We build machines for small and medium stone workshops. These shops cut worktops, sills and tiles from whole slabs of granite and marble, often on old saws where every piece is marked out and turned by hand. They need a CNC bridge saw that cuts straight, square and mitred pieces from a slab without anyone moving the stone. It should sell in the middle of the market.

Most customers rent their hall, so no pit, wall or foundation may be built. Their crane and slings can only set a slab down on its edge, and the machine must bring it flat. Mitres are cut a few times a day, so their angle may be set by hand. Water and abrasive slurry run over everything near the cut. The user fences the bay.

We are steel fabricators and machine fitters. Our own mill takes work up to 640 × 440 mm; anything larger goes out to a contractor.

| Need | Target or limit |
|---|---|
| Yearly volume | 60 |
| Slab, cut anywhere and in any direction | 3200 × 2000 mm |
| Stone lying flat | 2000 kg |
| Stone brought flat from at least 75° | 800 kg |
| Customers' blades | 400 mm, bore 50 mm |
| Depth of cut, square / at 45° | 90 / 50 mm |
| Sideways give of the blade at 500 N | 0.1 mm at most |
| Run along a slab between cuts | 12 s at most |
| Floor space, with all travel | 6.0 × 4.5 m |
| Height, with all travel | 3.0 m |
| Mass without stone | 5000 kg at most |
| Floor | plain concrete, up to 20 mm out of level |
| Supply | 380 V three-phase, 25 kW; water at 3 bar |
| Emergency stop | EN 60204-1 |

---

## What the cut and the hall ask

A 15 kW motor at 1450 rpm gives 15,000 / 152 rad/s = 99 N m. On a 400 mm blade that is 99 / 0.2 = 495 N at the rim, which agrees with the 500 N in the brief. Rim speed is π × 0.4 × 1450 / 60 = 30 m/s.

The other load cases are 2000 kg on a flat table, 800 kg while it tips, and the saw carriage at either end of the bridge.

## What moves, and what it stands on

| Choice | Option | Verdict |
|---|---|---|
| Cross travel | Table moves | Sweeps at least 4.0 m of depth and moves 2.6 t |
| | **Bridge moves** | About 1.46 t, whatever the stone weighs |
| Support | Walls built in the hall | Ruled out by the lease |
| | Concrete-filled steel frame | Filling legs and ties adds 0.55 m³ × 2400 = 1.3 t; total 5.3 t |
| | **Hollow welded frame** | 4.0 t |
| Laying the slab flat | Vacuum lifter | Each customer must buy one |
| | **Tipping table** | Works with the slings they have |
| Long drives | Ball screw, 50 mm | At 3.6 m it whirls near 650 rpm; a 10 mm lead needs 2000 rpm |
| | **Rack and pinion** | Speed doesn't depend on length |

Two side frames and two ties are welded into one base on sixteen levelling feet. A plate web closes each side frame between its legs. The girders overhang to the rear, so the bridge can park clear of the tipping table.

## Reaching every edge of the slab

The blade sits 250 mm off the swivel axis. The saddle travels 3400 mm and the bridge 2450 mm. For cuts along the slab, the blade covers -1390 to +1060 mm from the table's centre. For cuts across it, the blade is turned to one side or the other and reaches ±1950 mm. The swivel therefore needs both quarter turns, and gets 185° each way. A diagonal cut that ends at a front corner stops up to about 80 mm short of it at full depth. The bridge must run 90 mm further forward: at 24° to the long side the swivel axis has to reach 1000 + 250 × cos 24° = 1228 mm, not 1140 mm; the pendant must move forward too, clear of the longer girders.

## Tipping 800 kg

With the table flat, the load's centre is 820 mm from the hinge. Stone and table (about 600 kg) need 1400 × 9.81 × 0.82 = 11.3 kN m. Two 80 mm cylinders at 100 bar push with 100 kN on a lever of 150 mm, which gives 15.1 kN m. With 63 mm bores it would be 9.4 kN m, too little. A full 2000 kg would need 21 kN m, so heavy stone must be loaded flat.

Load-holding valves keep the table up if a hose fails. Three flip-up rests carry the slab's lower edge. The table tips only with the bridge at the rear and the ram up. A switch on each rest must join this interlock, or a slab slides off when the rests are left down.

## A bridge that doesn't sag

The beam is a 350 × 250 × 12 mm tube, 4370 mm long. Saddle, ram and head weigh about 545 kg, and at midspan they bend it by FL³/48EI = 0.19 mm. A 250 mm square tube of the same wall would give 0.43 mm.

Under 500 N at the blade, bending and twist of the beam add about 0.06 mm there. The whole chain down to the blade is estimated at 0.6 mm, so most of the give lies outside the beam. A deeper beam would not bring it to 0.1 mm.

## Forces against drives

X, Y and swivel share one cartridge: a 6 N m servo, a 20:1 reducer and a 28-tooth pinion of module 2. The shop builds one unit and uses it four times. Masses are estimates, and the straight axes accelerate at 1 m/s².

| Axis | Needs | Has, rated |
|---|---|---|
| Y, bridge | 1460 + 500 = 2.0 kN | 2 × 6 × 20 × 0.92 / 0.028 = 7.9 kN |
| X, saddle | 545 + 500 = 1.0 kN | 3.9 kN |
| Z, ram | 370 × (9.81 + 1) + 500 = 4.5 kN | 6 × 3 × 0.87 × 2π / 0.010 = 9.8 kN |
| Swivel | 500 × 0.25 = 125 N m | 6 × 20 × 0.92 × 5 × 0.97 = 535 N m |

The ram hangs on a 32 × 10 ball screw, and its motor has a brake. A torn belt would bypass that brake and drop 370 kg, so a spring-applied brake must also sit on the screw itself, which the ram turns with 370 × 9.81 × 0.010 / 2π = 5.8 N m. The model below has none of the changes asked for in this text, and can't be released without them. Size 30 profile rails guide all three straight axes. The worst Y block carries about 13 kN, with the saddle at one end, the ram hanging forward and the cut pushing the blade to the rear. Its life must be confirmed with the supplier.

The swivel turns on a crossed-roller ring, which takes thrust and tilting moment in a height of 28 mm.

## Setting the mitre by hand

A sixth servo would be idle most of the day. The motor's cradle hangs on two 40 mm trunnions, and a self-locking 60:1 worm sets it. An M16 bolt in an arc slot clamps it. The cut's moment is at most 500 × 0.375 = 188 N m; at 65 mm radius and a friction of 0.15 the bolt needs 19 kN of preload, which is light for its size. An inclinometer tells the controller how far the blade has dropped, 95 mm at 45°.

## Materials and processes at 60 a year

| Pieces | Material | Process, and what it asks |
|---|---|---|
| Frame, table, beam | S235 hollow section | Sawn and welded; straight or mitred ends |
| Trucks, saddle, ram, yoke | S235 plate | Laser-cut and welded; guide faces milled afterwards |
| Covers, cabinet | DC01 sheet | Laser-cut, bent, powder-coated |
| Pinions, ring gear | 42CrMo4 | Turned, hobbed, induction-hardened |
| Screw housing, slewing seat | C45 | Turned |
| Hood, blade flanges | Stainless 304 | Laser-cut; turned |
| Bushes | Phosphor bronze | Turned |
| Slats | Pine | Sawn, routed; the blade may cut into them |
| Pendant frame | Aluminium 6063-T6, PA12 corners | Sawn tube; corners printed in nylon powder |

Base, beam and saddle exceed our mill. Each is welded, stress-relieved, and cut whole on a contractor's portal mill. The bars under the Y and X rails carry 5 mm of stock for this, and a 3 mm shoulder that sets the rail straight.

We buy rails, blocks, racks, ball screw, slewing ring, reducers, servos, saw motor, cylinders, pump and switchgear.

## Slurry, cables and water

Pleated bellows cover the X and Y rails and racks. The Z rails have none; a plate at the ram's foot shields them during a cut.

Two energy chains carry the leads to the saddle, and a standing loop takes up the ram's stroke. Motor cable, signal lead and water hose then run down the middle of the swivel. They twist over 1040 mm, so 185° becomes 178° a metre.

## Assembly and service

1. Level the base, pin in the cylinders, pin on the table, and fit the slats.
2. Screw down the Y rails and racks against their shoulders.
3. Bolt and dowel the trucks to the beam, lower the bridge onto its blocks, and fit the two Y cartridges.
4. Screw on the X rails and rack, hang the saddle, fit the X cartridge, screw and belt, then hang the ram. Oversize holes in each cartridge's plate set the mesh.
5. Lift the yoke under the ram and fit the swivel's cartridge; add cradle, motor, hood and blade.
6. Fit cabinet, pendant, cables and covers.

Truck covers and bellows come off from outside. Nipples on the trucks grease the Y blocks and racks. An oiler serves X and Z; the swivel gear is greased by hand.

## Check against the brief

| Target | Verdict |
|---|---|
| 3200 × 2000 mm, any direction | Met along and across the slab; **missed** by up to about 80 mm for diagonal cuts into a front corner |
| 2000 kg flat | To be tested |
| 800 kg from 75° | Met by calculation: 85°, 15.1 against 11.3 kN m |
| 400 mm blade, bore 50 mm | Met |
| Depth 90 / 50 mm | Met with a new blade: 112 mm under the motor, about 61 mm under the hood at 45° |
| Give of 0.1 mm at 500 N | **Missed**: about 0.6 mm, and 0.12 mm at 100 N |
| Run in 12 s | Met: 3.2 / 0.33 + 0.33 = 10 s |
| 6.0 × 4.5 m | Met with the cabinet door shut: 5.3 × 4.0 m; **missed** with it open, 5.3 + 1.0 = 6.3 m, so it must become two half-width leaves: 5.8 × 4.1 m with the longer bridge travel |
| Height 3.0 m | Met: 2.71 m |
| 5000 kg | Met by estimate: 4000 kg |
| Floor 20 mm out | Met: the feet adjust by 36 mm |
| 25 kW | To be tested: 15 + 7.5 + 2.2 + 0.2 = 24.9 kW of rated output, before losses; the pump doesn't run during a cut, and the straight axes then need at most 7.5 kN × 0.33 m/s = 2.5 kW, so 17.7 kW before losses |
| Water at 3 bar | Wetting of the blade to be tested |
| Emergency stop | Ramps down, torque off after 1 s; to be tested |
| 60 a year | To be confirmed with the portal-mill contractor |
| Middle price | Not costed |

The missed stiffness is the main trade-off: heavy cuts need slower feeds or a finishing pass. The beam's 0.06 mm leaves 0.04 mm for the rest of the chain, which now gives 0.54 mm and would have to be some thirteen times as stiff. Will the buyer accept 0.6 mm, or pay for a heavier carriage and head on stiffer guides and a stiffer slewing ring, still to be worked out? The one-piece base, about 3.6 m across with its pendant arm and 3.7 m with the longer girders, also travels as an over-width load.

design.py (build123d, millimetres) builds the pieces and their assembly, and ends with product, the parts list, where each made piece names the folder of its shop programs. Its other words: bodies: what moves as one, the first standing still; joins: how the copies of a body hold; joints: a tree, each at 0 in the pose drawn; stops: copies that meet at the end of a range; loops: pins that close a linkage; couples: gears, screws, belts and cables; followers: pushed along until they touch; cables: drawn only; order: each copy with the way it comes from, and how far; show: about six seconds of the product at work; pushed: stays until it is moved on; slings: cloth or cord fast to two bodies; carries: the load of its use; yearly: how many are made in a year; spec: the ratings, loads, sizes and flows of such a product; drives: what moves each axis; tools: tool points with their payload. Part 1 of 6:

FILE: design.py
"""One-piece CNC bridge saw for stone: table 3200 x 2000, servo axes X, Y, Z and C, hand-set tilt A, tipping table."""

import math
from collections import defaultdict
from contextlib import contextmanager
from functools import cache
from typing import NamedTuple

from build123d import *


X, Y, Z = Vector(1, 0, 0), Vector(0, 1, 0), Vector(0, 0, 1)
CUT = Mode.SUBTRACT
BOTH = (-1, 1)

# ---------------------------------------------------------------- sizes
# Stock
SHEET, THICK_SHEET, WEB_T, RIB_T, PLATE_T, HEAVY_T = 2, 3, 6, 12, 20, 25
# The faces that carry guides and drives are milled after welding.
FACING, DATUM_H, POCKET_R = 5, 3, 12  # stock on such a face; height of a datum edge; corner of a milled seat
SEAT_T = HEAVY_T - FACING
RUN, SLIP, PRESS = 0.06, 0.03, 0.05  # on the diameter: running play, slip play, interference
CLOSURE = 0.04  # what a bush's bore loses as it is pressed in
LEAD_IN = 1
NIPPLE_D, NIPPLE_THREAD, GREASE_D = 6, 5.5, 2.5  # DIN 71412

# Base; datum on the floor under the table's centre
FRAME_X = 2360
LEG_W, LEG_D, FRAME_WALL = 200, 250, 6
FRAME_IN, FRAME_OUT = FRAME_X - LEG_W / 2, FRAME_X + LEG_W / 2
BASE_FRONT, BASE_REAR = -750, 1250
BASE_MID = (BASE_FRONT + BASE_REAR) / 2
BAY = BASE_REAR - BASE_FRONT - 2 * LEG_D
FOOT_Z, FOOT_TOE, FOOT_BOLT_X, FOOT_BOLT_Y = 45, 70, 60, 38
GIRDER_FRONT, GIRDER_REAR, GIRDER_Z, GIRDER_H = -995, 2395, 1430, 120
GIRDER_L, GIRDER_MID = GIRDER_REAR - GIRDER_FRONT, (GIRDER_FRONT + GIRDER_REAR) / 2
HAUNCH_H, HAUNCH_W = 330, 176
FRONT_HAUNCH, REAR_HAUNCH = BASE_FRONT - GIRDER_FRONT, GIRDER_REAR - BASE_REAR
SILL_TOP, SILL_H = 330, 150
DECK_W, DECK_T = 290, 8
DECK_Z = GIRDER_Z + GIRDER_H + DECK_T
TIE_W, TIE_H, TIE_Z = 150, 250, 165
SPAR_X = 815  # middle feet, hinges, cylinders and table spars lie in one plane
BASE_BEAM_X, BASE_BEAM_W, BASE_BEAM_H, BASE_BEAM_TOP = 985, 100, 150, 350
REST_BOSS_D, REST_BOSS_H, SWITCH_BRACKET_T = 70, 30, 4

# Table; datum under its frame, at the centre
TABLE_W, TABLE_D, TABLE_Z = 3200, 2000, 425
RIM_W, RIM_H, RIM_WALL, SPAR_W, SPAR_WALL = 60, 120, 4, 120, 10
BEARER_Y, BEARER_WALL, LANDING_T = 500, 8, 10
INNER_BEARER, OUTER_BEARER = 2 * SPAR_X - SPAR_W, TABLE_W / 2 - RIM_W - SPAR_X - SPAR_W / 2
OUTER_BEARER_X = TABLE_W / 2 - RIM_W - OUTER_BEARER / 2
SLATS, SLAT_PITCH, SLAT_W, SLAT_T = 12, 268, 252, 75
SLAT_XS = [(k - (SLATS - 1) / 2) * SLAT_PITCH for k in range(SLATS)]
SLAT_SEAT, WASHER_T, M10_WASHER_T, BIG_WASHER_T = 25, 1.6, 2, 3
REST_Z, REST_BOX_W, REST_BOX_Z = 40, 150, (-55, 70)
REST_L, REST_W, REST_T, REST_SLOT, REST_SLEEVE_D, REST_SLEEVE_WALL, REST_RANGE = 215, 60, 20, 22, 25, 4, (0, 110)
REST_SLEEVE_L, REST_COVER_BORE = REST_SLOT + RIB_T, REST_SLEEVE_D + 1
PIN_D, PIN_HEAD, BUSH_D, LUG_R, LUG_REACH, EYE_W, KEEPER_T, KEEPER_REACH = 30, 8, 36, 40, 50, 40, 5, 28
CLEVIS_W = EYE_W + 2 + 2 * PLATE_T
HINGE = Vector(0, BASE_FRONT - PLATE_T - LUG_REACH, TABLE_Z - LUG_REACH)
ROD_EYE = Vector(0, -140, TABLE_Z - LUG_REACH)
BARREL_EYE = Vector(0, BASE_REAR - TIE_W - PLATE_T - LUG_REACH, 110)
CYLINDER_L, CYLINDER_WAY = (ROD_EYE - BARREL_EYE).length, (ROD_EYE - BARREL_EYE).normalized()
BARREL_L, CYLINDER_BORE, CYLINDER_PORTS, ROD_RANGE, OIL_BAR = 1035, 80, (110, 965), (-10, 830), 100
TIP_RANGE = (0, 85)

# Profile guide, size 30 (DIN 645-1); each lies along its own x, on z = 0
RAIL_W, RAIL_H, GUIDE_H, BLOCK_W, BLOCK_L, SEAT_W = 28, 26, 42, 90, 98, 60
BLOCK_HOLES = (52, 72)
RAIL_PITCH = 80
BUFFER_L, END_BUFFER_L, STOP_L = 25, 32, 40
LIMIT_RUN, OVERRUN, SQUEEZE = 2, 5, 16  # past the range: the switch trips, the buffer is met, and gives this much

MODULE, PINION_TEETH, RING_TEETH, BACKLASH = 2, 28, 140, 0.1
TOOTH_PITCH, PINION_R = math.pi * MODULE, MODULE * PINION_TEETH / 2
RACK_W, RACK_SCREW_PITCH = 24, 125
RACK_OFFSET = PINION_R - MODULE + RACK_W / 2  # from the pinion's axis to the middle of the rack
X_RACK_TEETH, Y_RACK_TEETH = 558, 404
X_RACK_SEAT_L, Y_RACK_SEAT_L = 3500, 2500  # racks and rails lie on stitch-welded bars

# Drive cartridge; datum on the face that it stands on
DRIVE_PLATE = (170, 124, 12)
REDUCER_RATIO, REDUCER_PILOT, REDUCER_SHAFT, REDUCER_TOP, REDUCER_SPLIT = 20, 80, 25, 162, 90
PINION_L, PINION_FACE, PINION_HUB, PINION_SCREW_Z = 58, 26, 44, -16
PINION_RECESS, END_WASHER_D, END_WASHER_T, REDUCER_SHAFT_L = 9, 34, 4, 48
KEY_W, KEY_H, KEY_OUT, KEYWAY_OUT = 8, 7, 3, 3.3  # DIN 6885 for a shaft of 25
SERVO_W, SERVO_PILOT, SERVO_PCD, SERVO_FLANGE, SERVO_SHAFT, SERVO_SHAFT_L = 130, 110, 145, 12, 22, 57
SERVO_L, BRAKE_SERVO_L, PLUG_OUT, POWER_PLUG, ENCODER_PLUG = 179, 236, 95, 65, 18  # plugs: from the rear end
SERVO_NM, GEAR_YIELD = 6, 0.92

# Y axis; a truck's datum is on top of its plate, over the middle of the side frame, with x outward
BRIDGE_Y, BRIDGE_Z, Y_RANGE = 475, 1715, (-1100, 1350)
Y_MID = BRIDGE_Y + sum(Y_RANGE) / 2
Y_RAIL_X, Y_PINION_X, Y_SWITCH_X, Y_BLOCK_Y = -50, 25, -94, 145
Y_RAIL_L = Y_RANGE[1] - Y_RANGE[0] + 2 * Y_BLOCK_Y + BLOCK_L + 2 * (OVERRUN + SQUEEZE)
Y_RACK_SEAT = 25
TRUCK_Z = DECK_Z + SEAT_T + GUIDE_H + SEAT_T
TRUCK_IN, TRUCK_OUT, TRUCK_HALF, TRUCK_H, TRUCK_R, TRUCK_RIB_Y, TRUCK_END_T = -155, 105, 210, 348, 40, 194, 6
Y_STOP_X, Y_STOP_Y = 23, (Y_RANGE[1] - Y_RANGE[0]) / 2 + TRUCK_HALF + THICK_SHEET + OVERRUN + END_BUFFER_L
TRUCK_NIPPLES, BLOCK_GREASE, RACK_GREASE = [(60, 95), (85, 95)], (Y_RAIL_X, 75), (53, 110)
DOG_L, DOG_H, SWITCH_GAP, SWITCH_D, SWITCH_L = 40, 40, 2, 12, 70
DOG_PAST = LIMIT_RUN + DOG_L / 2
SWITCH_THREAD = {SWITCH_D: 1}
Y_BELLOWS_W, Y_BELLOWS_H, Y_PLEAT, Y_PLEATS, CLOTH = 286, 122, 25, 62, 1
Y_FRONT_L = BRIDGE_Y - TRUCK_HALF - GIRDER_FRONT - THICK_SHEET - WEB_T
Y_REAR_L = GIRDER_REAR - BRIDGE_Y - TRUCK_HALF - THICK_SHEET - WEB_T

# Bridge and saddle; datum on the beam's centre line
BEAM_W, BEAM_H, BEAM_WALL = 250, 350, 12
BEAM_HALF = FRAME_X + TRUCK_IN - PLATE_T
SADDLE_X, X_STROKE = -205, 3400
X_RANGE = (-X_STROKE / 2 - SADDLE_X, X_STROKE / 2 - SADDLE_X)
X_RAIL_Z, X_BLOCK_X = 115, 190
X_RAIL_L = X_STROKE + 2 * X_BLOCK_X + BLOCK_L + 2 * (OVERRUN + SQUEEZE)
X_PINION_X, X_PINION_Y, X_RACK_SEAT = -175, 75, 20
X_BELLOWS_Y, X_BELLOWS_Z, X_PLEAT, X_PLEATS = (-215, 90), (-173, 247), 25, 85
STRIP_L = BEAM_HALF - 15
LIFT_LUG_X, LIFT_LUG_W, LIFT_LUG_Z = 1890, 180, (60, 350)
LIFT_LUG_Y, LUG_BRACKET = 222, (160, 80, 6)  # the lugs stand off, and the saddle's shelf passes in front of them
SADDLE_HALF, SADDLE_Z, SADDLE_SEAT, SADDLE_CHEEK_T, SADDLE_CHEEK_Y = 245, (-171, 620), 7, 15, -240
SADDLE_BACK = -BEAM_W / 2 - SEAT_T - GUIDE_H - SADDLE_SEAT
SADDLE_FRONT = SADDLE_BACK - PLATE_T
X_STOP_X, X_STOP_W, X_STOP_H = X_STROKE / 2 + SADDLE_HALF + OVERRUN + END_BUFFER_L, 100, 55
X_LEFT_L = BEAM_HALF + SADDLE_X - SADDLE_HALF - 2 * THICK_SHEET
X_RIGHT_L = BEAM_HALF - SADDLE_X - SADDLE_HALF - 2 * THICK_SHEET
SHELF_Z = BEAM_H / 2 + X_RACK_SEAT + TRUCK_Z - DECK_Z - Y_RACK_SEAT
CROWN_Z, SADDLE_RIB_X = SADDLE_Z[1] + PLATE_T, 102

# Z axis; the screw's datum is on its axis, on top of the saddle's crown
Z_RANGE, Z_RAIL_X, Z_RAIL_Y, Z_RAIL_L, Z_RAIL_MID = (-65, 315), 135, SADDLE_FRONT - SADDLE_SEAT, 760, 210
Z_TRAVEL = Z_RANGE[0] - OVERRUN, Z_RANGE[1] + OVERRUN  # from buffer to buffer; the last 35 of the range are for blade wear
SCREW_D, SCREW_LEAD, SCREW_DROP, SCREW_Y = 32, 10, 600, SADDLE_FRONT - 38
BEARING_BORE, BEARING_D, BEARING_W = 25, 52, 15  # 7205
HOUSING_D, HOUSING_FLANGE, HOUSING_TOP, CAP_T, CAP_GAP = 70, 110, 12, 6, 0.3
BEARING_TOP = 10
BEARING_SEAT = BEARING_TOP - 2 * BEARING_W
PULLEY_Z, PULLEY_W, PULLEY_HUB, PULLEY_SEAT, BELT_CENTRES, BELT_W = 28, 29, 14, 20, 176, 25
SMALL_PULLEY, LARGE_PULLEY, BELT_PITCH = 24, 72, 5  # HTD 5M
GUARD_HALF, GUARD_H = 115, 76
NUT_D, NUT_FLANGE_T, NUT_Z, BRACKET_H, RISER_T = 50, 15, 385, 50, 30

# Ram; datum on the C axis, under the ram's foot
RAM_Y, RAM_Z = -515, -245
RAM_BACK = Z_RAIL_Y - GUIDE_H - RISER_T - RAM_Y
RAM_FRONT = RAM_BACK - SEAT_T
RAM_HALF, RAM_H, RAM_BOX, RAM_BOX_H, Z_BLOCKS = 190, 520, (150, 100, 8), 365, (205, 455)
COVER_HALF, COVER_Y, COVER_Z, COVER_R = RAM_HALF + SHEET, (-210, 290), (40, 920), 12
COVER_SEAM = -30  # the front comes off here, and leaves the cables in the sides
SKIRT_TOP, SKIRT_FOOT, SKIRT_Z = 256, 272, -85
RAM_RIB_T = 10
NAMEPLATE, NAMEPLATE_T, NAMEPLATE_Z = (180, 245), 1, 475
ELBOW_AT, ELBOW_OUT, ELBOW_LEG, ELBOW_SHANK, ELBOW_SHANK_L = Vector(COVER_HALF, 160, 890), 40, 45, 32, 14
RAM_ENTRY = Vector(-COVER_HALF, 92, 450)
LOOP_Z = 615  # top of the standing cable loop, on the saddle
LOOP_ARM_Y, LOOP_ARM_W, LOOP_ARM_RISE, LOOP_ARM_RIM = -90, 40, 60, 12
LEAD_GRIP, LEAD_GRIP_BORE = Vector(-284, LOOP_ARM_Y, LOOP_Z), 66
HOSE_GRIP, HOSE_GRIP_BORE = Vector(ELBOW_AT.X + ELBOW_OUT, LOOP_ARM_Y, 535), 26
LOOP_GRIPS = {"Lead": LEAD_GRIP, "Hose": HOSE_GRIP}
LOOP_LEADS = {10: -22, 7: -10, 8: 2, 18: 18}  # diameter, and x from the middle of the grip
LEAD_HANGER_Z, LEAD_HANGER_T, LEAD_HANGER_BORE = 834, 3, 66
C_RANGE = (-185, 185)
C_MESH = 0.2  # the cartridge is set this much closer, which leaves 0.05 of play
C_PINION = (C_MESH - MODULE * (PINION_TEETH + RING_TEETH) / 2) * math.cos(math.radians(45))  # both x and y
SLEW_BORE, SLEW_RACE, SLEW_D, SLEW_W, SLEW_HOLES = 115, 178, 240, 28, 12  # crossed roller ring RU178X
SLEW_LAND, SLEW_STEP, SLEEVE_D = 160, 2, 94  # the land touches the inner ring only
RING_TOP, RING_FOOT, RING_PILOT, RING_PILOT_L, RING_PLAY, RING_TURN, CABLE_BORE = -6, -40, 200, 4, 0.1, 45, 80
TOGGLE_AT, TOGGLE_W, TOGGLE_L, TOGGLE_SWING, TOGGLE_PIN, TOGGLE_PLAY = Vector(0, -173, HEAVY_T / 2), 30, 80, 50, 12, 0.2

# Head; datum where the C and A axes cross
HEAD_DROP, A_RANGE = 540, (-1, 46)  # square and mitre are trimmed by the inclinometer, short of the slot's ends
NECK_D, NECK_WALL, NECK_H = 325, 8, 100
YOKE_TOP = HEAD_DROP + RING_FOOT - SEAT_T - NECK_H
YOKE_HALF, YOKE_DEPTH, YOKE_CORNER, APRON_H = 185, 170, 30, 105
YOKE_IN, CHEEK_TOP = YOKE_HALF - PLATE_T, YOKE_TOP - PLATE_T
YOKE_WEB_Y, YOKE_WEB_T = -75, 15
NECK_LEADS = {"motor": (18, -11, 4), "water": (16, 10, 6), "signal": (7, 1, -13)}  # diameter, x and y
BOOT_DEPTH, BOOT_GRIP = 50, 20  # the leads twist over 1040 between hanger and boot, under 180 degrees a metre
SCALE_R, SCALE_T, SCALE_ARC, POINTER_LIFT = 78, 1, (80, 145), 2
TRUNNION_D, TILT_BUSH_D, THRUST_T, THRUST_PLAY, CLAMP_R, CLAMP_TURN = 40, 48, 5, 0.5, 65, 180
CRADLE_HALF = YOKE_IN - THRUST_T
CRADLE_IN, CRADLE_DEPTH = CRADLE_HALF - PLATE_T, 130
WORM_RATIO, WORM_X, WORM_Z, WORM_SHAFT, WHEEL_Y, TILT_KEY_L = 60, 46, 50, 14, 125, 50  # size 050 worm box

# Saw; datum on the spindle's axis, under the A axis
SPINDLE_DROP, MOTOR_FOOT, MOTOR_R, MOTOR_BELLY, MOTOR_Y = 80, 132, 100, 88, (-205, 275)
MOTOR_GLAND, MOTOR_DOWELS, MOTOR_DOWEL_D = (-77, 210, 125), [(96, s * 100) for s in BOTH], 10
CRADLE_Z = MOTOR_FOOT - SPINDLE_DROP - DATUM_H
BLADE_Y, BLADE_D, BLADE_BORE, BLADE_T, SEGMENTS = -250, 400, 50, 2.4, 24
FLANGE_D, FLANGE_T, ARBOR_D, ARBOR_SHOULDER, ARBOR_END, ARBOR_THREAD = 140, 20, 40, -215, -262, 36
HOOD = [(240, -80), (240, 150), (120, 230), (-60, 230), (-185, 170), (-290, 30), (-290, -80)]
HOOD_T, HOOD_POST_D, HOOD_MOUTH = 4, 16, -35  # the rim ends above the nozzles
HOOD_BACK, HOOD_FRONT = MOTOR_Y[0] - HOOD_T, -282
HOOD_POSTS = [(-255, -20), (115, 200), (218, -15)]
MANIFOLD, MANIFOLD_Z, NOZZLE_Y, NOZZLE_LINK, LASER_Z = (30, 70, 45), 25, 20, 17, 120
G14, G14_PITCH, G14_CORE = 13.157, 1.337, 11.8  # G1/4, ISO 228
G12, G12_PITCH, TAIL_L = 20.955, 1.814, 32  # G1/2, ISO 228

# Pendant; datum in the middle of its front
PENDANT_AT = Vector(2405, -1200, 1625)
PENDANT_W, PENDANT_H, PENDANT_D, PENDANT_RIM, PENDANT_WALL, PANEL_LAP = 580, 400, 120, 40, 4, 14
PANEL_W, PANEL_H = PENDANT_W - 2 * (PENDANT_RIM - PANEL_LAP), PENDANT_H - 2 * (PENDANT_RIM - PANEL_LAP)
BUTTON_HOLE, BUTTON_PITCH = 22.5, 62  # IEC 60947-5-1
BUTTON_ROWS = {-120: range(8), -60: (5, 6), 0: (5, 6, 7), 85: (7,)}
BUTTONS = [((k - 3.5) * BUTTON_PITCH, z) for z, row in BUTTON_ROWS.items() for k in row]
STOP_BUTTON, SCREEN_AT, SCREEN = (115, 85), (-122, 40), (240, 140)
HANDLE_SPAN = 270
POST_W, POST_WALL, POST_FOOT, ARM_W, ARM_REACH, ARM_SHIFT, HANGER_T, HANGER_H = 80, 4, 1440, 50, 300, 155, 10, 80
HANGER_AT = PENDANT_AT + (0, PENDANT_D / 2, PENDANT_H / 2)
ARM_ANGLE = math.degrees(math.atan2(ARM_SHIFT, ARM_REACH - POST_W))
POST_X, POST_Y, POST_TOP = HANGER_AT.X + ARM_SHIFT, HANGER_AT.Y + ARM_REACH, HANGER_AT.Z + HANGER_T + HANGER_H
ARM_DROP = 38

# Cable trays and chains
TRAY_W, TRAY_H, TRAY_ARM, TRAY_ARM_WALL, BRACKET_T = 210, 45, 40, 4, 5
CHAIN_H, CHAIN_W, CHAIN_R = 50, 180, 125
Y_TRAY_X, Y_TRAY_Z, Y_TRAY, Y_CHAIN_FIXED, Y_CHAIN_LOOP = 2615, 1500, (-780, 700), 620, -70
X_TRAY_Y, X_TRAY_Z, X_TRAY, X_CHAIN_FIXED, X_CHAIN_LOOP, X_CHAIN_END = 350, 70, (-2150, 2380), -250, -1340, -390
X_TRAY_L = (X_TRAY[1] - X_TRAY[0]) / 2
X_CHAIN_TOP, Y_CHAIN_TOP, Y_CHAIN_END = 490, BRIDGE_Z + X_TRAY_Z + CHAIN_H - TRUCK_Z, 20
ENTRY_SLOT, TRUCK_SLOT, TRUCK_SLOT_AT = (180, 36), (90, 36), (62, Y_CHAIN_TOP - CHAIN_H / 2)  # a motor plug passes

# Cabinet; datum at the foot of its back, with x outward
BOSS_D, BOSS_L = 30, 20
CABINET_AT = Vector(FRAME_X + WEB_T / 2 + BOSS_L, 490, 400)
CABINET_D, CABINET_W, CABINET_H, CABINET_LIP, SPACER_D, SPACER_L = 380, 950, 1000, 30, 20, 19
GASKET_T, DOOR_GAP, DOOR_LAP, DOOR_FLANGE, DOOR_LUG = 5, 3.5, 6, 16, (25, 25, 40)  # the lugs stop the door with the foam squeezed by 30 %
HINGE_PIN, DOOR_RANGE, DOOR_TURNS = (-10, 14), (0, 180), 10
ISOLATOR_AT = Vector(250, CABINET_W / 2, 620)
GEAR_PLATE_X = SHEET + SPACER_L + THICK_SHEET
ENTRY_AT = Vector(Y_TRAY_X - CABINET_AT.X, 300, CABINET_H)
FAN_X, FAN_Z, VENT_Z, FAN_HOLE, FAN_W, HINGE_ZS = 190, 190, 810, 223, 260, (200, 800)
DEVICES = {  # width, height, depth, and (y, z) of each copy
    "Servo drive": (85, 190, 180, [(-350 + 105 * k, 700) for k in range(5)]),
    "Inverter": (210, 330, 190, [(280, 630)]),
    "Motion controller": (260, 130, 60, [(-260, 420)]),
    "Power supply": (70, 125, 115, [(-60, 420)]),
    "Safety relay": (45, 100, 115, [(15, 420)]),
    "Main breaker": (90, 140, 75, [(-330, 190)]),
    "Branch breaker": (54, 90, 70, [(-62, 190), (-4, 190), (75, 420), (133, 420)]),
    "Inverter breaker": (54, 90, 70, [(340, 325)]),
    "Braking resistor": (200, 40, 50, [(270, 895)]),
    "Contactor": (55, 125, 130, [(-210, 190)]),
    "Pump starter": (45, 150, 110, [(-120, 190)]),
    "Terminal strip": (300, 50, 50, [(180, 150)]),
}
BOARD, BOARD_AT, STANDOFF_D, STANDOFF_L = (170, 80, 1.6), (200, 275), 4.2, 12
TERMINAL_X, TERMINAL_Y = {"supply": -64, "stop": -51, "brake": -38, "inputs": -17, "table": 9, "head": 35, "sensors": 58}, BOARD[1] / 2 - 8
PACK_AT, PACK_SHELF_T = Vector(FRAME_X + 135, -250, SILL_TOP), 8

# Where the units stand
TABLE = Pos(0, 0, TABLE_Z)
BRIDGE = Pos(0, BRIDGE_Y, BRIDGE_Z)
TRUCKS = {s: Pos(s * FRAME_X, BRIDGE_Y, TRUCK_Z) * Rot(0, 0, 90 - 90 * s) for s in BOTH}
SADDLE = BRIDGE * Pos(SADDLE_X, 0, 0)
SCREW_ON_SADDLE = Pos(0, SCREW_Y, CROWN_Z)
Z_MOTOR_ON_SADDLE = Pos(0, SCREW_Y + BELT_CENTRES, CROWN_Z)
RAM = SADDLE * Pos(0, RAM_Y, RAM_Z)
NUT_ON_RAM = Pos(0, SCREW_Y - RAM_Y, NUT_Z)
HEAD = RAM * Pos(0, 0, -HEAD_DROP)
SAW_ON_HEAD = Pos(0, 0, -SPINDLE_DROP)
SAW = HEAD * SAW_ON_HEAD
Y_DRIVE = Pos(Y_PINION_X, 0, 0) * Rot(0, 0, 90)
X_DRIVE = Pos(X_PINION_X, X_PINION_Y, SHELF_Z) * Rot(0, 0, 90)
C_DRIVE = Pos(C_PINION, C_PINION, HEAVY_T) * Rot(0, 0, 90)
Y_BLOCKS_AT = [Pos(Y_RAIL_X, s * Y_BLOCK_Y, -SEAT_T - GUIDE_H) * Rot(0, 0, 90) for s in BOTH]
X_RAILS_AT = [Pos(0, -BEAM_W / 2 - SEAT_T, s * X_RAIL_Z) * Rot(90, 0, 0) for s in BOTH]
X_BLOCKS_AT = [rail * Pos(s * X_BLOCK_X, 0, 0) for rail in X_RAILS_AT for s in BOTH]
X_STOPS_AT = [Rot(90, 0, 0) * Rot(0, 0, a) * Pos(X_STOP_X, 0, BEAM_W / 2) for a in (180, 0)]
STRIPS_AT = [Pos(s * STRIP_L / 2, 0, 0) for s in BOTH]
UPRIGHT = Plane(origin=(0, 0, 0), x_dir=Z, z_dir=-Y).location
Z_RAILS_AT = [Pos(s * Z_RAIL_X, Z_RAIL_Y, Z_RAIL_MID) * UPRIGHT for s in BOTH]
Z_STOP_AT = Pos(65, SADDLE_FRONT, RAM_Z + NUT_Z + Z_TRAVEL[0] - BUFFER_L) * UPRIGHT * Rot(0, 0, 180)
Z_BUFFERS_AT = [Pos(s * 110, Z_RAIL_Y - GUIDE_H - RISER_T / 2, SADDLE_Z[1]) for s in BOTH]
RISER_TOP = SADDLE_Z[1] - BUFFER_L - Z_TRAVEL[1] - RAM_Z
RISERS_AT = [Pos(s * Z_RAIL_X, RAM_BACK, 0) for s in BOTH]
OILER_AT, SADDLE_BOX_AT, RAM_BOX_AT = Pos(195, -70, SHELF_Z), Pos(100, 70, SHELF_Z), Pos(120, -120, HEAVY_T)
YOKE_BOX_AT, INCLINOMETER_AT = Plane(origin=(YOKE_IN, 50, 295), x_dir=Y, z_dir=-X).location, Pos(0, 58, CRADLE_Z + HEAVY_T)
X_SWITCH = Vector(0, -20, BEAM_H / 2 + DOG_H + SWITCH_GAP)  # each switch by the middle of its face
Z_SWITCHES = [Vector(s * 78, SADDLE_FRONT - SWITCH_GAP, RAM_Z + NUT_Z + BRACKET_H / 2 + end + s * (BRACKET_H / 2 + LIMIT_RUN)) for s, end in zip(BOTH, Z_RANGE)]
Y_SWITCH = Vector(Y_SWITCH_X, 0, DECK_Z + DOG_H + SWITCH_GAP - TRUCK_Z)
C_SWITCH = Vector(152, 0, RING_FOOT + 6)
OIL_HOLE, DRIP_HOLE, LEAD_HOLE = (130, SADDLE_BACK + 27), (-60, X_PINION_Y - PINION_R), (-40, SADDLE_BACK + 22)
TABLE_SWITCH = Vector(BASE_BEAM_X + BASE_BEAM_W / 2 + 35, BEARER_Y, TABLE_Z - SWITCH_GAP)
VALVE_AT = Pos(YOKE_HALF, -30, 270)
MANIFOLD_AT, LASER_AT = Pos(HOOD[0][0], BLADE_Y, MANIFOLD_Z), Pos(HOOD[0][0], BLADE_Y, LASER_Z)
NOZZLES_AT = [Pos(MANIFOLD[0] / 2, s * NOZZLE_Y, 0) * Rot(0, 0, 10 * s) for s in BOTH]
FLAP_AT = Pos(HOOD[-1][0], (HOOD_BACK + HOOD_FRONT) / 2, -55)
Y_CHAIN_ON_TRUCK = Pos(Y_TRAY_X - FRAME_X, Y_CHAIN_END, Y_CHAIN_TOP) * Rot(0, 0, 90) * Rot(180, 0, 0)
X_CHAIN_ON_SADDLE = Pos(X_CHAIN_END, X_TRAY_Y, X_CHAIN_TOP)


# ---------------------------------------------------------------- screw patterns
# Cap screws are class 12.9, and stainless on the hood and in the slats. Those without a lock nut take threadlocker, but for the ones worked in use.
CAP, BUTTON, HEX, GRUB = "ISO4762", "ISO7380", "ISO4017", "ISO4026"
SCREW_NAMES = {CAP: "Cap screw", BUTTON: "Button screw", HEX: "Hex bolt", GRUB: "Set screw"}
PITCH = {3: 0.5, 4: 0.7, 5: 0.8, 6: 1, 8: 1.25, 10: 1.5, 12: 1.75, 16: 2, 20: 2.5}
CLEARANCE = {3: 3.4, 4: 4.5, 5: 5.5, 6: 6.6, 8: 9, 10: 11, 12: 13.5, 16: 17.5, 20: 22}
HEAD_D = {3: 5.5, 4: 7, 5: 8.5, 6: 10, 8: 13, 10: 16, 12: 18, 16: 24, 20: 30}
CLINCH_D, STUD_D, STUD_L = 6.4, 6, 12  # shank of a self-clinching nut M5; self-clinching stud
PLATE_STUD_D, PLATE_STUD_L = 8, 35


def moved(place, point):
    return (place * Pos(point)).position


def turned_by(place, way):
    return moved(place, way) - place.position


def pointing(at, way):
    """A place at a point, with its z along a way."""
    return Plane(origin=at, x_dir=Y if abs(way.X) > 0.9 else X, z_dir=way).location


def grid(a, b):
    return [(s * a / 2, t * b / 2) for s in BOTH for t in BOTH]


def polar(r, degrees):
    return r * math.cos(math.radians(degrees)), r * math.sin(math.radians(degrees))


def circle_of(pcd, count):
    return [polar(pcd / 2, (k + 0.5) * 360 / count) for k in range(count)]


def row(length, pitch):
    count = int((length - 40) // pitch) + 1
    return [(k - (count - 1) / 2) * pitch for k in range(count)]


class Screws(NamedTuple):
    """Screws of one size: the way they are driven, and the points at which their heads bear."""
    kind: str
    d: int
    length: int
    way: Vector
    seats: list

    def at(self, *places):
        return self._replace(way=turned_by(places[0], self.way), seats=[moved(p, s) for p in places for s in self.seats])


def rail_screws(length):
    return Screws(CAP, 8, 30, -Z, [(x, 0, 14) for x in row(length, RAIL_PITCH)])


def rack_screws(length):
    return Screws(CAP, 6, 25, -Z, [(x, 2, 16) for x in row(length, RACK_SCREW_PITCH)])


def block_screws(grip, length):
    return Screws(CAP, 10, length, -Z, [(x, y, GUIDE_H + grip) for x, y in grid(*BLOCK_HOLES)])


def device_screws(name):
    return Screws(CAP, 5, 10, -X, [(4, 0, s * (DEVICES[name][1] / 2 + 10)) for s in BOTH])


SLAT_SCREWS = Screws(CAP, 8, 35, -Z, [(0, s * BEARER_Y, SLAT_SEAT + WASHER_T) for s in BOTH])
PIN_SCREWS = Screws(CAP, 8, 20, Z, [(0, s * 7, -CLEVIS_W - KEEPER_T) for s in BOTH])
KEEPER_SCREW = Screws(CAP, 8, 20, Z, [(KEEPER_REACH, 0, -CLEVIS_W - KEEPER_T)])
REST_BOLT = Screws(HEX, 16, 55, Y, [(0, -PLATE_T - REST_SLOT - RIB_T - BIG_WASHER_T, 0)])
LANDING_BOLT = Screws(HEX, 20, 50, -Z, [(0, 0, TABLE_Z - LANDING_T - BASE_BEAM_TOP - 12.5)])
STOP_SCREWS = Screws(CAP, 10, 55, -Z, [(STOP_L / 2, s * 12, STOP_L) for s in BOTH])
BUFFER_STUD = Screws(CAP, 8, 12, X, [(0, 0, 24)])
X_BUFFER_STUDS = BUFFER_STUD._replace(seats=[(0, s * X_STOP_W / 4, 32) for s in BOTH])
LIFTING_RING = Screws(CAP, 16, 24, -Z, [(50, 0, X_STOP_H)])  # the rigger's swivel ring; on these two and both lugs the bridge hangs level
Y_BUFFER_STUD = BUFFER_STUD._replace(seats=[(0, 0, TRUCK_Z - DECK_Z - SEAT_T / 2)])
Z_BUFFER_STUDS = Screws(CAP, BUFFER_STUD.d, BUFFER_STUD.length, Z, [(0, 0, 0)]).at(*Z_BUFFERS_AT)
CHAIN_SCREWS = Screws(BUTTON, 6, 20, -Z, [(55, s * 60, 5) for s in BOTH])
DRIVE_SCREWS = Screws(CAP, 8, 25, -Z, [(x, y, DRIVE_PLATE[2]) for x, y in grid(148, 90)])
REDUCER_SCREWS = Screws(CAP, 10, 25, Z, [(x, y, 0) for x, y in circle_of(100, 4)])
PINION_END_SCREW = Screws(BUTTON, 8, 20, Z, [(0, 0, PINION_RECESS - PINION_L - END_WASHER_T)])
SERVO_SCREWS = Screws(CAP, 8, 25, -Z, [(x, y, SERVO_FLANGE) for x, y in circle_of(SERVO_PCD, 4)])
TRUCK_SCREWS = block_screws(SEAT_T + M10_WASHER_T, 35).at(*Y_BLOCKS_AT)
BEAM_BOLTS = Screws(CAP, 20, 40, -X, [(TRUCK_IN + PLATE_T, s * 160, z) for s in BOTH for z in (50, 160, 270)])
BEAM_DOWELS, DOWEL_D, DOWEL_L = [(s * 160, 215) for s in BOTH], 12, 40
JACK_HOLES, JACK_D = [(s * 125, z) for s in BOTH for z in (50, 270)], 10  # for screws that push a truck off its dowels
TRUCK_TOP_SCREWS = Screws(BUTTON, 6, 12, -Z, [(TRUCK_IN + PLATE_T / 2, s * 120, TRUCK_H + SHEET) for s in BOTH])
TRUCK_SIDE_SCREWS = Screws(BUTTON, 6, 12, -X, [(TRUCK_OUT + SHEET, s * 165, -SEAT_T / 2) for s in BOTH])
Y_BRACKET_SCREWS = Screws(CAP, 8, 20, -X, [(TRUCK_OUT + SHEET + BRACKET_T, y, -SEAT_T / 2) for y in (Y_CHAIN_END - 50, Y_CHAIN_END + 60)])
Y_FRAME_SCREWS = Screws(BUTTON, 6, 10, -X, [(THICK_SHEET, s * 70, Y_BELLOWS_H + 13) for s in BOTH])
GIRDER_END_SCREWS = Screws(BUTTON, 6, 16, X, [(-DECK_T, s * 110, 85) for s in BOTH])
Y_FRAMES_ON_TRUCK = [Rot(0, 0, a) * Pos(TRUCK_HALF, 0, DECK_Z - TRUCK_Z) for a in (-90, 90)]
X_FRAME_SPOTS = [*[(SADDLE_CHEEK_Y + 12, z) for z in (-120, 55, 230)], (X_BELLOWS_Y[1] + 15, SHELF_Z - PLATE_T / 2)]
X_FRAME_SCREWS = {s: Screws(HEX, 8, 16, X * -s, [(s * THICK_SHEET, y, z) for y, z in X_FRAME_SPOTS]) for s in BOTH}
STRIP_SCREWS = Screws(BUTTON, 6, 12, Z, [(x, -80, -BEAM_H / 2 - SHEET) for x in row(STRIP_L, 680)])
SADDLE_SCREWS = block_screws(PLATE_T + SADDLE_SEAT, 40).at(*X_BLOCKS_AT)
X_BRACKET_SCREWS = Screws(CAP, 8, 20, -Z, [(x, 180, SHELF_Z + BRACKET_T) for x in (-220, -140)])
HOUSING_SCREWS = Screws(CAP, 8, 30, -Z, [(x, y, HOUSING_TOP + CAP_T) for x, y in circle_of(90, 4)])
Z_PLATE_SCREWS = Screws(CAP, 8, 25, -Z, [(x, y, RIB_T) for x, y in grid(176, 80)])
GUARD_SCREWS = Screws(BUTTON, 6, 12, -Z, [(x, y - 160, CROWN_Z + SHEET) for x, y in grid(276, 160)])
OILER_SCREWS = Screws(CAP, 6, 16, -Z, [(0, s * 68, 5) for s in BOTH])
BOX_SCREWS = Screws(CAP, 5, 16, -Z, [(s * 58, 0, 6) for s in BOTH])
BOX_SOCKETS = [Vector(x, 0, 36) for x in row(120, 20)]
RISER_SCREWS = block_screws(RISER_T + SEAT_T, 65).at(*[Pos(0, RISER_T + GUIDE_H, z) * UPRIGHT for z in Z_BLOCKS])
NUT_SCREWS = Screws(CAP, 8, 30, Z, [(*polar(32.5, a), -NUT_FLANGE_T) for a in (-45, 0, 45, 135, 180, 225)])
BRACKET_SCREWS = Screws(CAP, 12, 40, Y, [(s * 60, RAM_FRONT - SCREW_Y + RAM_Y, BRACKET_H / 2) for s in BOTH])
COVER_SCREWS = {s: Screws(BUTTON, 6, 12, X * -s, [(s * COVER_HALF, RAM_FRONT + SEAT_T / 2, z) for z in (80, 290, 500)]) for s in BOTH}
FRONT_SCREWS = {s: Screws(BUTTON, 5, 8, X * -s, [(s * COVER_HALF, COVER_SEAM - 9, z) for z in (90, 480, 870)]) for s in BOTH}
SKIRT_BACK_SCREWS = Screws(BUTTON, 6, 12, -Y, [(x, RAM_BACK + SHEET, 45) for x in (-110, 0, 110)])
NAMEPLATE_SCREWS = Screws(BUTTON, 4, 10, Y, [(x, -NAMEPLATE_T, z) for x, z in grid(NAMEPLATE[0] - 20, NAMEPLATE[1] - 20)])
ENTRY_SCREWS = Screws(CAP, 5, 16, -Z, [(x, y, 12) for x, y in grid(200, 40)])
SLEW_INNER_SCREWS = Screws(CAP, 8, 45, -Z, [(x, y, HEAVY_T) for x, y in circle_of(139, SLEW_HOLES)])
SLEW_OUTER_SCREWS = Screws(CAP, 8, 45, -Z, [(x, y, -SLEW_STEP - 9) for x, y in circle_of(217, SLEW_HOLES)])
C_DOG = Screws(BUTTON, 8, 12, -Z, [(C_SWITCH.X, 0, RING_FOOT)])
TOGGLE_THREAD = Screws(CAP, 10, 16, Y, [TOGGLE_AT])
APRON_SCREWS = Screws(BUTTON, 6, 12, Y, [(s * 115, -YOKE_DEPTH - SHEET, -PLATE_T / 2) for s in BOTH])
YOKE_WEB_SCREWS = {s: Screws(CAP, 8, 30, X * -s, [(s * YOKE_HALF, YOKE_WEB_Y, z) for z in (170, 325)]) for s in BOTH}
TRUNNION_SCREWS = Screws(CAP, 8, 25, Z, [(x, y, -RIB_T) for x, y in circle_of(64, 4)])
POINTER_SCREWS = Screws(BUTTON, 4, 8, X, [(-YOKE_HALF - POINTER_LIFT - SHEET, s * 12, 0) for s in BOTH])
SCALE_SCREWS = Screws(BUTTON, 4, 8, X, [(-YOKE_HALF - SCALE_T, *polar(SCALE_R, a)) for a in SCALE_ARC])
INCLINOMETER_SCREWS = Screws(CAP, 5, 16, -Z, [(s * 32, 0, 6) for s in BOTH])
CLAMP_BOLT = Screws(HEX, 16, 50, X, [(-YOKE_HALF - 3, 0, -CLAMP_R)])
WORM_SCREWS = Screws(CAP, 8, 25, -X, [(10, s * 68, z) for s in BOTH for z in (-42, 6)])
VALVE_SCREWS = Screws(CAP, 6, 16, -X, [(5, 0, s * 30) for s in BOTH])
MOTOR_BOLTS = Screws(CAP, 12, 35, Z, [(x, y, MOTOR_FOOT - 18) for x, y in grid(232, 200)])
HOOD_SCREWS = Screws(CAP, 8, 20, Y, [(x, HOOD_BACK, z) for x, z in circle_of(170, 4)])
KNOB_STUD = Screws(CAP, 8, 16, -Z, [(0, 0, SHEET)])
MANIFOLD_SCREWS = Screws(CAP, 6, 40, -X, [(MANIFOLD[0], s * NOZZLE_Y, 37) for s in BOTH])
LASER_SCREWS = Screws(CAP, 6, 16, -X, [(5, s * 20, 0) for s in BOTH])
FLAP_SCREWS = Screws(BUTTON, 6, 16, X, [(-2 * THICK_SHEET, s * 22, 0) for s in BOTH])
PANEL_SCREWS = Screws(BUTTON, 4, 8, Y, [(x, -THICK_SHEET, s * (PANEL_H - PANEL_LAP) / 2) for x in (-200, 0, 200) for s in BOTH]
                      + [(s * (PANEL_W - PANEL_LAP) / 2, -THICK_SHEET, -70) for s in BOTH])
HANGER_SCREWS = Screws(CAP, 6, 12, Z, [(x, y, -PENDANT_WALL) for x, y in grid(48, 48)])
HANDLE_SCREWS = Screws(CAP, 6, 16, -X, [(PENDANT_WALL, 30, s * (HANDLE_SPAN / 2 - 15)) for s in BOTH])
SCREEN_SCREWS = Screws(BUTTON, 4, 8, -Y, [(x, THICK_SHEET, z) for x, z in grid(SCREEN[0] - 60, SCREEN[1] - 12)])
CABINET_SCREWS = Screws(CAP, 10, 20, -X, [(SHEET + M10_WASHER_T, y, CABINET_H / 2 + z) for y, z in grid(700, 900)])
PLATE_STUDS = [(y, CABINET_H / 2 + z) for y, z in grid(800, 860)]
DOOR_SCREW = Screws(CAP, 8, 12, -X, [(DOOR_GAP + SHEET, -DOOR_LUG[1] / 2, 0)])
HINGE_SCREWS = [Screws(CAP, 5, 10, -Y, [(-48, 4, s * 25) for s in BOTH]), Screws(CAP, 5, 10, -X, [(DOOR_GAP + SHEET + 4, -42, s * 12) for s in BOTH])]
EARTH_SCREW = Screws(CAP, 6, 8, -X, [(WASHER_T - BOSS_L, -ENTRY_AT.Y, -35)])
ISOLATOR_SCREWS = Screws(CAP, 5, 10, -Z, [(x, y, 4) for x, y in grid(100, 200)])
FAN_SCREWS = Screws(CAP, 5, 16, -Z, [(x, y, 12) for x, y in grid(FAN_W - 18, FAN_W - 18)])
BOARD_HOLES = [*grid(160, 70), (-5, 20)]
BOARD_SCREWS = Screws(CAP, 3, 6, -Z, [(x, y, BOARD[2]) for x, y in BOARD_HOLES])
PACK_SCREWS = Screws(CAP, 8, 16, -Z, [(x, y, PACK_SHELF_T + 6) for x in (5, 100) for y in (-205, 205)])


# ---------------------------------------------------------------- features
def sketch_plane(axis, at):
    """Sketches read (y, z) across X, (x, z) across Y and (x, y) across Z."""
    return Plane.YZ.offset(at) if axis == X else Plane.XZ.offset(-at) if axis == Y else Plane.XY.offset(at)


def outline(plane, corners):
    """A closed sketch through corners (u, v) or (u, v, radius)."""
    with BuildSketch(plane) as sketch:
        Polygon(*[c[:2] for c in corners], align=None)
        for u, v, radius in [c for c in corners if len(c) == 3 and c[2]]:
            fillet(sketch.vertices().sort_by_distance((u, v, 0))[0], radius)
    return sketch.sketch


def rectangle(us, vs, radius=0):
    return [(us[0], vs[0], radius), (us[1], vs[0], radius), (us[1], vs[1], radius), (us[0], vs[1], radius)]


def span(size, middle=0):
    return middle - size / 2, middle + size / 2


def mirrored(half):
    """The whole of a symmetric outline from its right half."""
    return [*half, *[(-c[0], *c[1:]) for c in reversed(half)]]


def pad(axis, ends, corners, mode=Mode.ADD):
    extrude(outline(sketch_plane(axis, min(ends)), corners), abs(ends[1] - ends[0]), dir=axis, mode=mode)


def block(xs, ys, zs, mode=Mode.ADD):
    pad(Z, zs, rectangle(xs, ys), mode)


def rounds(axis, ends, d, centres=((0, 0),), mode=Mode.ADD):
    with BuildSketch(sketch_plane(axis, min(ends))) as sketch:
        with Locations(*centres):
            Circle(d / 2)
    extrude(sketch.sketch, abs(ends[1] - ends[0]), dir=axis, mode=mode)


def bore(axis, ends, d, centres=((0, 0),)):
    rounds(axis, ends, d, centres, CUT)


def slots(axis, ends, length, width, centres, angle=0, mode=CUT):
    with BuildSketch(sketch_plane(axis, min(ends))) as sketch:
        with Locations(*centres):
            SlotOverall(length, width, rotation=angle)
    extrude(sketch.sketch, abs(ends[1] - ends[0]), dir=axis, mode=mode)


def hexagon(ends, across_flats, mode=Mode.ADD):
    pad(Z, ends, [polar(across_flats / math.sqrt(3), 60 * k) for k in range(6)], mode)


def lathe(profile, mode=Mode.ADD):
    """Revolves corners (diameter, z) or (diameter, z, chamfer) about Z."""
    with BuildSketch(Plane.XZ) as sketch:
        Polygon(*[(c[0] / 2, c[1]) for c in profile], align=None)
        for d, z, size in [c for c in profile if len(c) == 3]:
            chamfer(sketch.vertices().sort_by_distance((d / 2, z, 0))[0], size)
    revolve(sketch.sketch, Axis.Z, mode=mode)


def box_tube(axis, ends, w, h, wall, sharp=False):
    """Hollow section to EN 10219, with corners of twice the wall; aluminium tube is sharp."""
    pad(axis, ends, rectangle(span(w), span(h), 0 if sharp else 2 * wall))
    pad(axis, ends, rectangle(span(w - 2 * wall), span(h - 2 * wall), 0 if sharp else wall), CUT)


def fold(axis, ends, path, t, radius=None):
    """Sheet of thickness t that lies left of a path and is bent at each of its corners."""
    radius, points = radius or 1.5 * t, [Vector(p) for p in path]
    lefts = [Z.cross(b - a).normalized() for a, b in zip(points, points[1:])]
    near, far = [], []
    for p, a, b in zip(points, [lefts[0], *lefts], [*lefts, lefts[-1]]):
        turn, q = a.cross(b).Z, p + (a + b) * (t / (1 + a.dot(b)))
        bent = abs(turn) > 1e-6
        near.append((p.X, p.Y, bent * (radius + t * (turn > 0))))
        far.append((q.X, q.Y, bent * (radius + t * (turn < 0))))
    pad(axis, ends, near + far[::-1])


def screw_holes(screws, d, start, end):
    with Locations(*[pointing(Vector(s) + screws.way * ((start + end) / 2), screws.way) for s in screws.seats]):
        Cylinder(d / 2, end - start, mode=CUT)


def clear(screws, more=0):
    screw_holes(screws, CLEARANCE[screws.d] + more, 0, screws.length)


def counterbore(screws, more=2):
    clear(screws)
    screw_holes(screws, HEAD_D[screws.d] + more, -60, 0)


def tap_through(screws):
    screw_holes(screws, screws.d, 0, screws.length + 15)


def tap_blind(screws, floor=None):
    """The thread runs two pitches past the screw's tip, and the drill three more, or on to floor."""
    pitch = PITCH[screws.d]
    core, floor = round(screws.d - pitch, 1), floor or screws.length + 5 * pitch
    screw_holes(screws, screws.d, 0, screws.length + 2 * pitch)
    screw_holes(screws, core, 0, floor)
    with Locations(*[pointing(Vector(s) + screws.way * (floor + 0.15 * core), screws.way) for s in screws.seats]):
        Cone(core / 2, 0, 0.3 * core, mode=CUT)


def grease_way(end, outlet, d):
    """From a nipple in one end of a pin of diameter d, along its axis, and across it in the middle of its bush."""
    tap_blind(Screws(CAP, NIPPLE_D, NIPPLE_THREAD, Z if outlet > end else -Z, [(0, 0, end)]), abs(end - outlet) + 4)
    bore(Y, span(d), GREASE_D, [(0, outlet)])


def clinch_holes(screws):
    screw_holes(screws, CLINCH_D, 0, screws.length)


def tap_bought(screws):
    screw_holes(screws, screws.d, 0, screws.length + 3)


def spur_teeth(ends, teeth):
    """Involute teeth of 20 degrees, the first on +x."""
    pitch_r, pressure = MODULE * teeth / 2, math.radians(20)
    base, root, tip = pitch_r * math.cos(pressure), pitch_r - 1.25 * MODULE, pitch_r + MODULE
    start = max(base, root)

    def half(r):
        roll = math.acos(base / max(r, base))
        return math.degrees((TOOTH_PITCH / 2 - BACKLASH) / (2 * pitch_r) + math.tan(pressure) - pressure - math.tan(roll) + roll)

    with BuildLine(mode=Mode.PRIVATE) as tooth:
        for s in BOTH:
            ThreePointArc(*[polar(r, s * half(r)) for r in (start, pitch_r, tip)])
            if start > root:
                Line(polar(root, s * half(root)), polar(start, s * half(start)))
        Line(polar(tip, -half(tip)), polar(tip, half(tip)))
        Line(polar(root, half(root)), polar(root, 360 / teeth - half(root)))
    rim = Wire([Pos(0, 0, ends[0]) * Rot(0, 0, k * 360 / teeth) * edge for k in range(teeth) for edge in tooth.edges()])
    extrude(Face(rim), ends[1] - ends[0], dir=Z)


def pleats(length, count, section):
    """Cloth folded to and fro along X; section(0) is the outline of a crest and section(1) that of a trough."""
    loft([outline(Plane.YZ.offset(length * k / (2 * count)), section(k % 2)) for k in range(2 * count + 1)], ruled=True)


def drive_seat(place):
    """The openings and threads that take a drive cartridge."""
    at = place.position
    bore(Z, (at.Z - 30, at.Z), 66, [(at.X, at.Y)])
    screw_holes(REDUCER_SCREWS.at(place), 22, -30, 0)
    tap_through(DRIVE_SCREWS.at(place))


# ---------------------------------------------------------------- base
@cache
def make_leg():
    with BuildPart() as p:
        box_tube(Z, (0, GIRDER_Z - FOOT_Z), LEG_W, LEG_D, FRAME_WALL)
    return p.part


@cache
def make_girder():
    with BuildPart() as p:
        box_tube(Y, span(GIRDER_L), LEG_W, GIRDER_H, FRAME_WALL)
    return p.part


@cache
def make_sill():
    with BuildPart() as p:
        box_tube(Y, span(BAY), LEG_W, SILL_H, FRAME_WALL)
    return p.part


@cache
def make_left_web():
    with BuildPart() as p:
        pad(X, span(WEB_T), rectangle(span(BAY), (0, GIRDER_Z - SILL_TOP)))
    return p.part


@cache
def make_right_web():
    with BuildPart() as p:
        add(make_left_web())
        tap_through(EARTH_SCREW.at(Pos(CABINET_AT - (FRAME_X, BASE_MID, SILL_TOP))))
    return p.part


@cache
def make_cabinet_boss():
    with BuildPart() as p:
        rounds(Z, (-BOSS_L, 0), BOSS_D)
        bore(Z, (-BOSS_L, 0), CABINET_SCREWS.d)
    return p.part


@cache
def make_cabinet_bearer():
    """Stands on the sill, against the web; the cabinet is set down on two of them."""
    height = CABINET_AT.Z - SILL_TOP
    with BuildPart() as p:
        pad(Y, span(RIB_T), [(0, 0), (LEG_W / 2, 0), (340, height - 20, 6), (340, height, 6), (0, height)])
    return p.part


def haunch_cheek(reach):
    with BuildPart() as p:
        pad(X, span(WEB_T), [(0, 0), (0, -HAUNCH_H), (reach, 0)])
    return p.part


@cache
def make_front_haunch():
    return haunch_cheek(FRONT_HAUNCH)


@cache
def make_rear_haunch():
    return haunch_cheek(REAR_HAUNCH)

def soffit(reach):
    """Closes a haunch from below, between its cheeks; its inner edges meet leg and girder."""
    with BuildPart() as p:
        ends = math.ceil(WEB_T * HAUNCH_H / reach), math.floor(math.hypot(reach, HAUNCH_H) - WEB_T * reach / HAUNCH_H)
        pad(Z, (0, WEB_T), rectangle(span(HAUNCH_W - 2 * WEB_T), ends))
    return p.part


@cache
def make_front_soffit():
    return soffit(FRONT_HAUNCH)


@cache
def make_rear_soffit():
    return soffit(REAR_HAUNCH)


@cache
def make_deck():
    with BuildPart() as p:
        pad(Z, (-DECK_T, 0), rectangle(span(DECK_W), span(GIRDER_L)))
    return p.part


@cache
def make_girder_end():
    with BuildPart() as p:
        pad(X, (-DECK_T, 0), mirrored([(LEG_W / 2, GIRDER_Z - DECK_Z, 6), (DECK_W / 2, -DECK_T - 4, 10), (DECK_W / 2, Y_BELLOWS_H + 4, 6)]))
        clear(GIRDER_END_SCREWS)
    return p.part


def foot_plate(depth):
    """Its toe stands out past the leg, toward +y, and takes two levelling feet."""
    with BuildPart() as p:
        pad(Z, (-PLATE_T, 0), rectangle(span(LEG_W + 20), (-depth - 10, FOOT_TOE), 12))
        bore(Z, (-PLATE_T, 0), 20, [(s * FOOT_BOLT_X, FOOT_BOLT_Y) for s in BOTH])
    return p.part


@cache
def make_leg_plate():
    return foot_plate(LEG_D)


@cache
def make_stub_plate():
    return foot_plate(TIE_W)


@cache
def make_tie():
    with BuildPart() as p:
        box_tube(X, span(2 * FRAME_IN), TIE_W, TIE_H, FRAME_WALL)
    return p.part


@cache
def make_stub():
    with BuildPart() as p:
        box_tube(Z, (0, TIE_Z - FOOT_Z), LEG_W, TIE_W, FRAME_WALL)
    return p.part


@cache
def make_corner_gusset():
    with BuildPart() as p:
        pad(Y, span(RIB_T), [(0, 0), (220, 0), (220, 25), (70, 150, 30), (0, 150)])
        bore(Y, span(RIB_T), 45, [(60, 80)])  # lifting eye
    return p.part


@cache
def make_base_beam():
    with BuildPart() as p:
        box_tube(Y, span(BASE_REAR - BASE_FRONT - 2 * (TIE_W + PLATE_T)), BASE_BEAM_W, BASE_BEAM_H, FRAME_WALL)
    return p.part


@cache
def make_tie_pad():
    """Spreads a base beam's pull and moment over the tie's wall."""
    with BuildPart() as p:
        pad(Y, (-PLATE_T, 0), rectangle(span(2 * BASE_BEAM_W), span(TIE_H - 30), 10))
    return p.part


@cache
def make_stub_pad():
    """Spreads a cylinder's thrust over the stub's wall."""
    with BuildPart() as p:
        pad(Y, (-PLATE_T, 0), rectangle(span(LEG_W - 4 * FRAME_WALL), (5, TIE_Z - FOOT_Z), 10))
    return p.part


@cache
def make_hinge_pad():
    """As high as the tie, so that a hinge's pull goes straight into its top and bottom walls."""
    with BuildPart() as p:
        pad(Y, (-PLATE_T, 0), rectangle(span(240), span(TIE_H), 10))
    return p.part


@cache
def make_rest_boss():
    with BuildPart() as p:
        rounds(Z, (0, REST_BOSS_H), REST_BOSS_D)
        bore(Z, (0, REST_BOSS_H), 20)
    return p.part


@cache
def make_switch_bracket():
    with BuildPart() as p:
        fold(Y, span(40), [(20, 0), (-35, 0), (-35, -90)], SWITCH_BRACKET_T)
        bore(Z, (-SWITCH_BRACKET_T, 0), SWITCH_D)
    return p.part


@cache
def make_pack_shelf():
    with BuildPart() as p:
        pad(Z, (0, PACK_SHELF_T), rectangle(span(240), span(450), 10))
        tap_through(PACK_SCREWS)
    return p.part


@cache
def make_levelling_foot():
    with BuildPart() as p:
        lathe([(0, 0), (80, 0), (80, 8), (34, 16), (20, 16), (20, 90, LEAD_IN), (0, 90)])
        hexagon((90, 105), 14)
    return p.part


# ---------------------------------------------------------------- table
def mitred_rim(length):
    """Along X, with its outer face toward -y."""
    with BuildPart() as p:
        box_tube(X, span(length), RIM_W, RIM_H, RIM_WALL)
        pad(Z, span(RIM_H), mirrored([(length / 2, -RIM_W / 2), (length / 2 - RIM_W, RIM_W / 2)]), Mode.INTERSECT)
    return p.part


@cache
def make_long_rim():
    return mitred_rim(TABLE_W)


@cache
def make_short_rim():
    return mitred_rim(TABLE_D)


@cache
def make_spar():
    with BuildPart() as p:
        box_tube(Y, span(TABLE_D - 2 * RIM_W), SPAR_W, RIM_H, SPAR_WALL)
    return p.part


@cache
def make_landing_pad():
    with BuildPart() as p:
        block(span(120), span(RIM_W), (-LANDING_T, 0))
    return p.part


def bearer(length, middle):
    with BuildPart() as p:
        box_tube(X, span(length), RIM_W, RIM_H, BEARER_WALL)
        bore(Z, (0, RIM_H / 2), SLAT_SCREWS.d, [(x - middle, 0) for x in SLAT_XS if abs(x - middle) < length / 2])
    return p.part


@cache
def make_inner_bearer():
    return bearer(INNER_BEARER, 0)


@cache
def make_outer_bearer():
    return bearer(OUTER_BEARER, OUTER_BEARER_X)


@cache
def make_slat():
    with BuildPart() as p:
        pad(Y, span(TABLE_D), rectangle(span(SLAT_W), (0, SLAT_T)))
        counterbore(SLAT_SCREWS.at(Pos(0, 0, -WASHER_T)), 5)  # the heads lie below the upright blade's reach
    return p.part


@cache
def make_clevis_lug():
    with BuildPart() as p:
        pad(X, span(PLATE_T), mirrored([(LUG_R, 0), (LUG_REACH, LUG_REACH)]))
        rounds(X, span(PLATE_T), 2 * LUG_R)
        bore(X, span(PLATE_T), PIN_D)
        bore(X, span(PLATE_T), KEEPER_SCREW.d, [(0, KEEPER_REACH)])
    return p.part


@cache
def make_hinge_lug():
    with BuildPart() as p:
        pad(X, span(EYE_W), [(0, LUG_R), polar(LUG_R, 215), (LUG_REACH, -140), (LUG_REACH, 28)])
        rounds(X, span(EYE_W), 2 * LUG_R)
        bore(X, span(EYE_W), BUSH_D)
    return p.part


@cache
def make_hinge_bush():
    with BuildPart() as p:
        lathe([(PIN_D + CLOSURE, -EYE_W / 2, 0.5), (BUSH_D + PRESS, -EYE_W / 2, 0.5), (BUSH_D + PRESS, EYE_W / 2, 0.5), (PIN_D + CLOSURE, EYE_W / 2, 0.5)])
    return p.part


@cache
def make_pivot_pin():
    with BuildPart() as p:
        lathe([(0, -CLEVIS_W), (PIN_D - RUN, -CLEVIS_W, LEAD_IN), (PIN_D - RUN, 0), (40, 0), (40, PIN_HEAD, LEAD_IN), (0, PIN_HEAD)])
        tap_blind(PIN_SCREWS)
        grease_way(PIN_HEAD, -CLEVIS_W / 2, PIN_D)
    return p.part


@cache
def make_pin_keeper():
    """A flag, screwed to the pin and to its lug, so that the pin turns in the bush only."""
    with BuildPart() as p:
        slots(Z, (-KEEPER_T, 0), KEEPER_REACH + 32, 36, [(KEEPER_REACH / 2 - 2, 0)], mode=Mode.ADD)
        for screws in (PIN_SCREWS, KEEPER_SCREW):
            clear(screws.at(Pos(0, 0, CLEVIS_W)))
    return p.part


@cache
def make_rest_pad():
    with BuildPart() as p:
        pad(Y, (-PLATE_T, 0), rectangle(span(REST_BOX_W), REST_BOX_Z, 6))
        tap_through(REST_BOLT)
    return p.part


@cache
def make_rest_stop():
    """Between pad and cover: the arm lies on its sill when folded, and leans on its slope when raised."""
    ends, (low, high), half = (-PLATE_T - REST_SLOT, -PLATE_T), REST_BOX_Z, REST_BOX_W / 2
    lean = math.radians(REST_RANGE[1] - 90)
    slope = [(REST_W / 2 / math.cos(lean) + z * math.tan(lean), z) for z in (high, -REST_W / 2)]
    with BuildPart() as p:
        pad(Y, ends, [(-half, low, 6), (half, low, 6), (half, high, 6), *slope, (-half, -REST_W / 2)])
        bore(Y, ends, REST_W + 16)
    return p.part


@cache
def make_rest_cover():
    ends = -PLATE_T - REST_SLOT - RIB_T, -PLATE_T - REST_SLOT
    with BuildPart() as p:
        pad(Y, ends, rectangle(span(REST_BOX_W), REST_BOX_Z, 6))
        bore(Y, ends, REST_COVER_BORE)
    return p.part
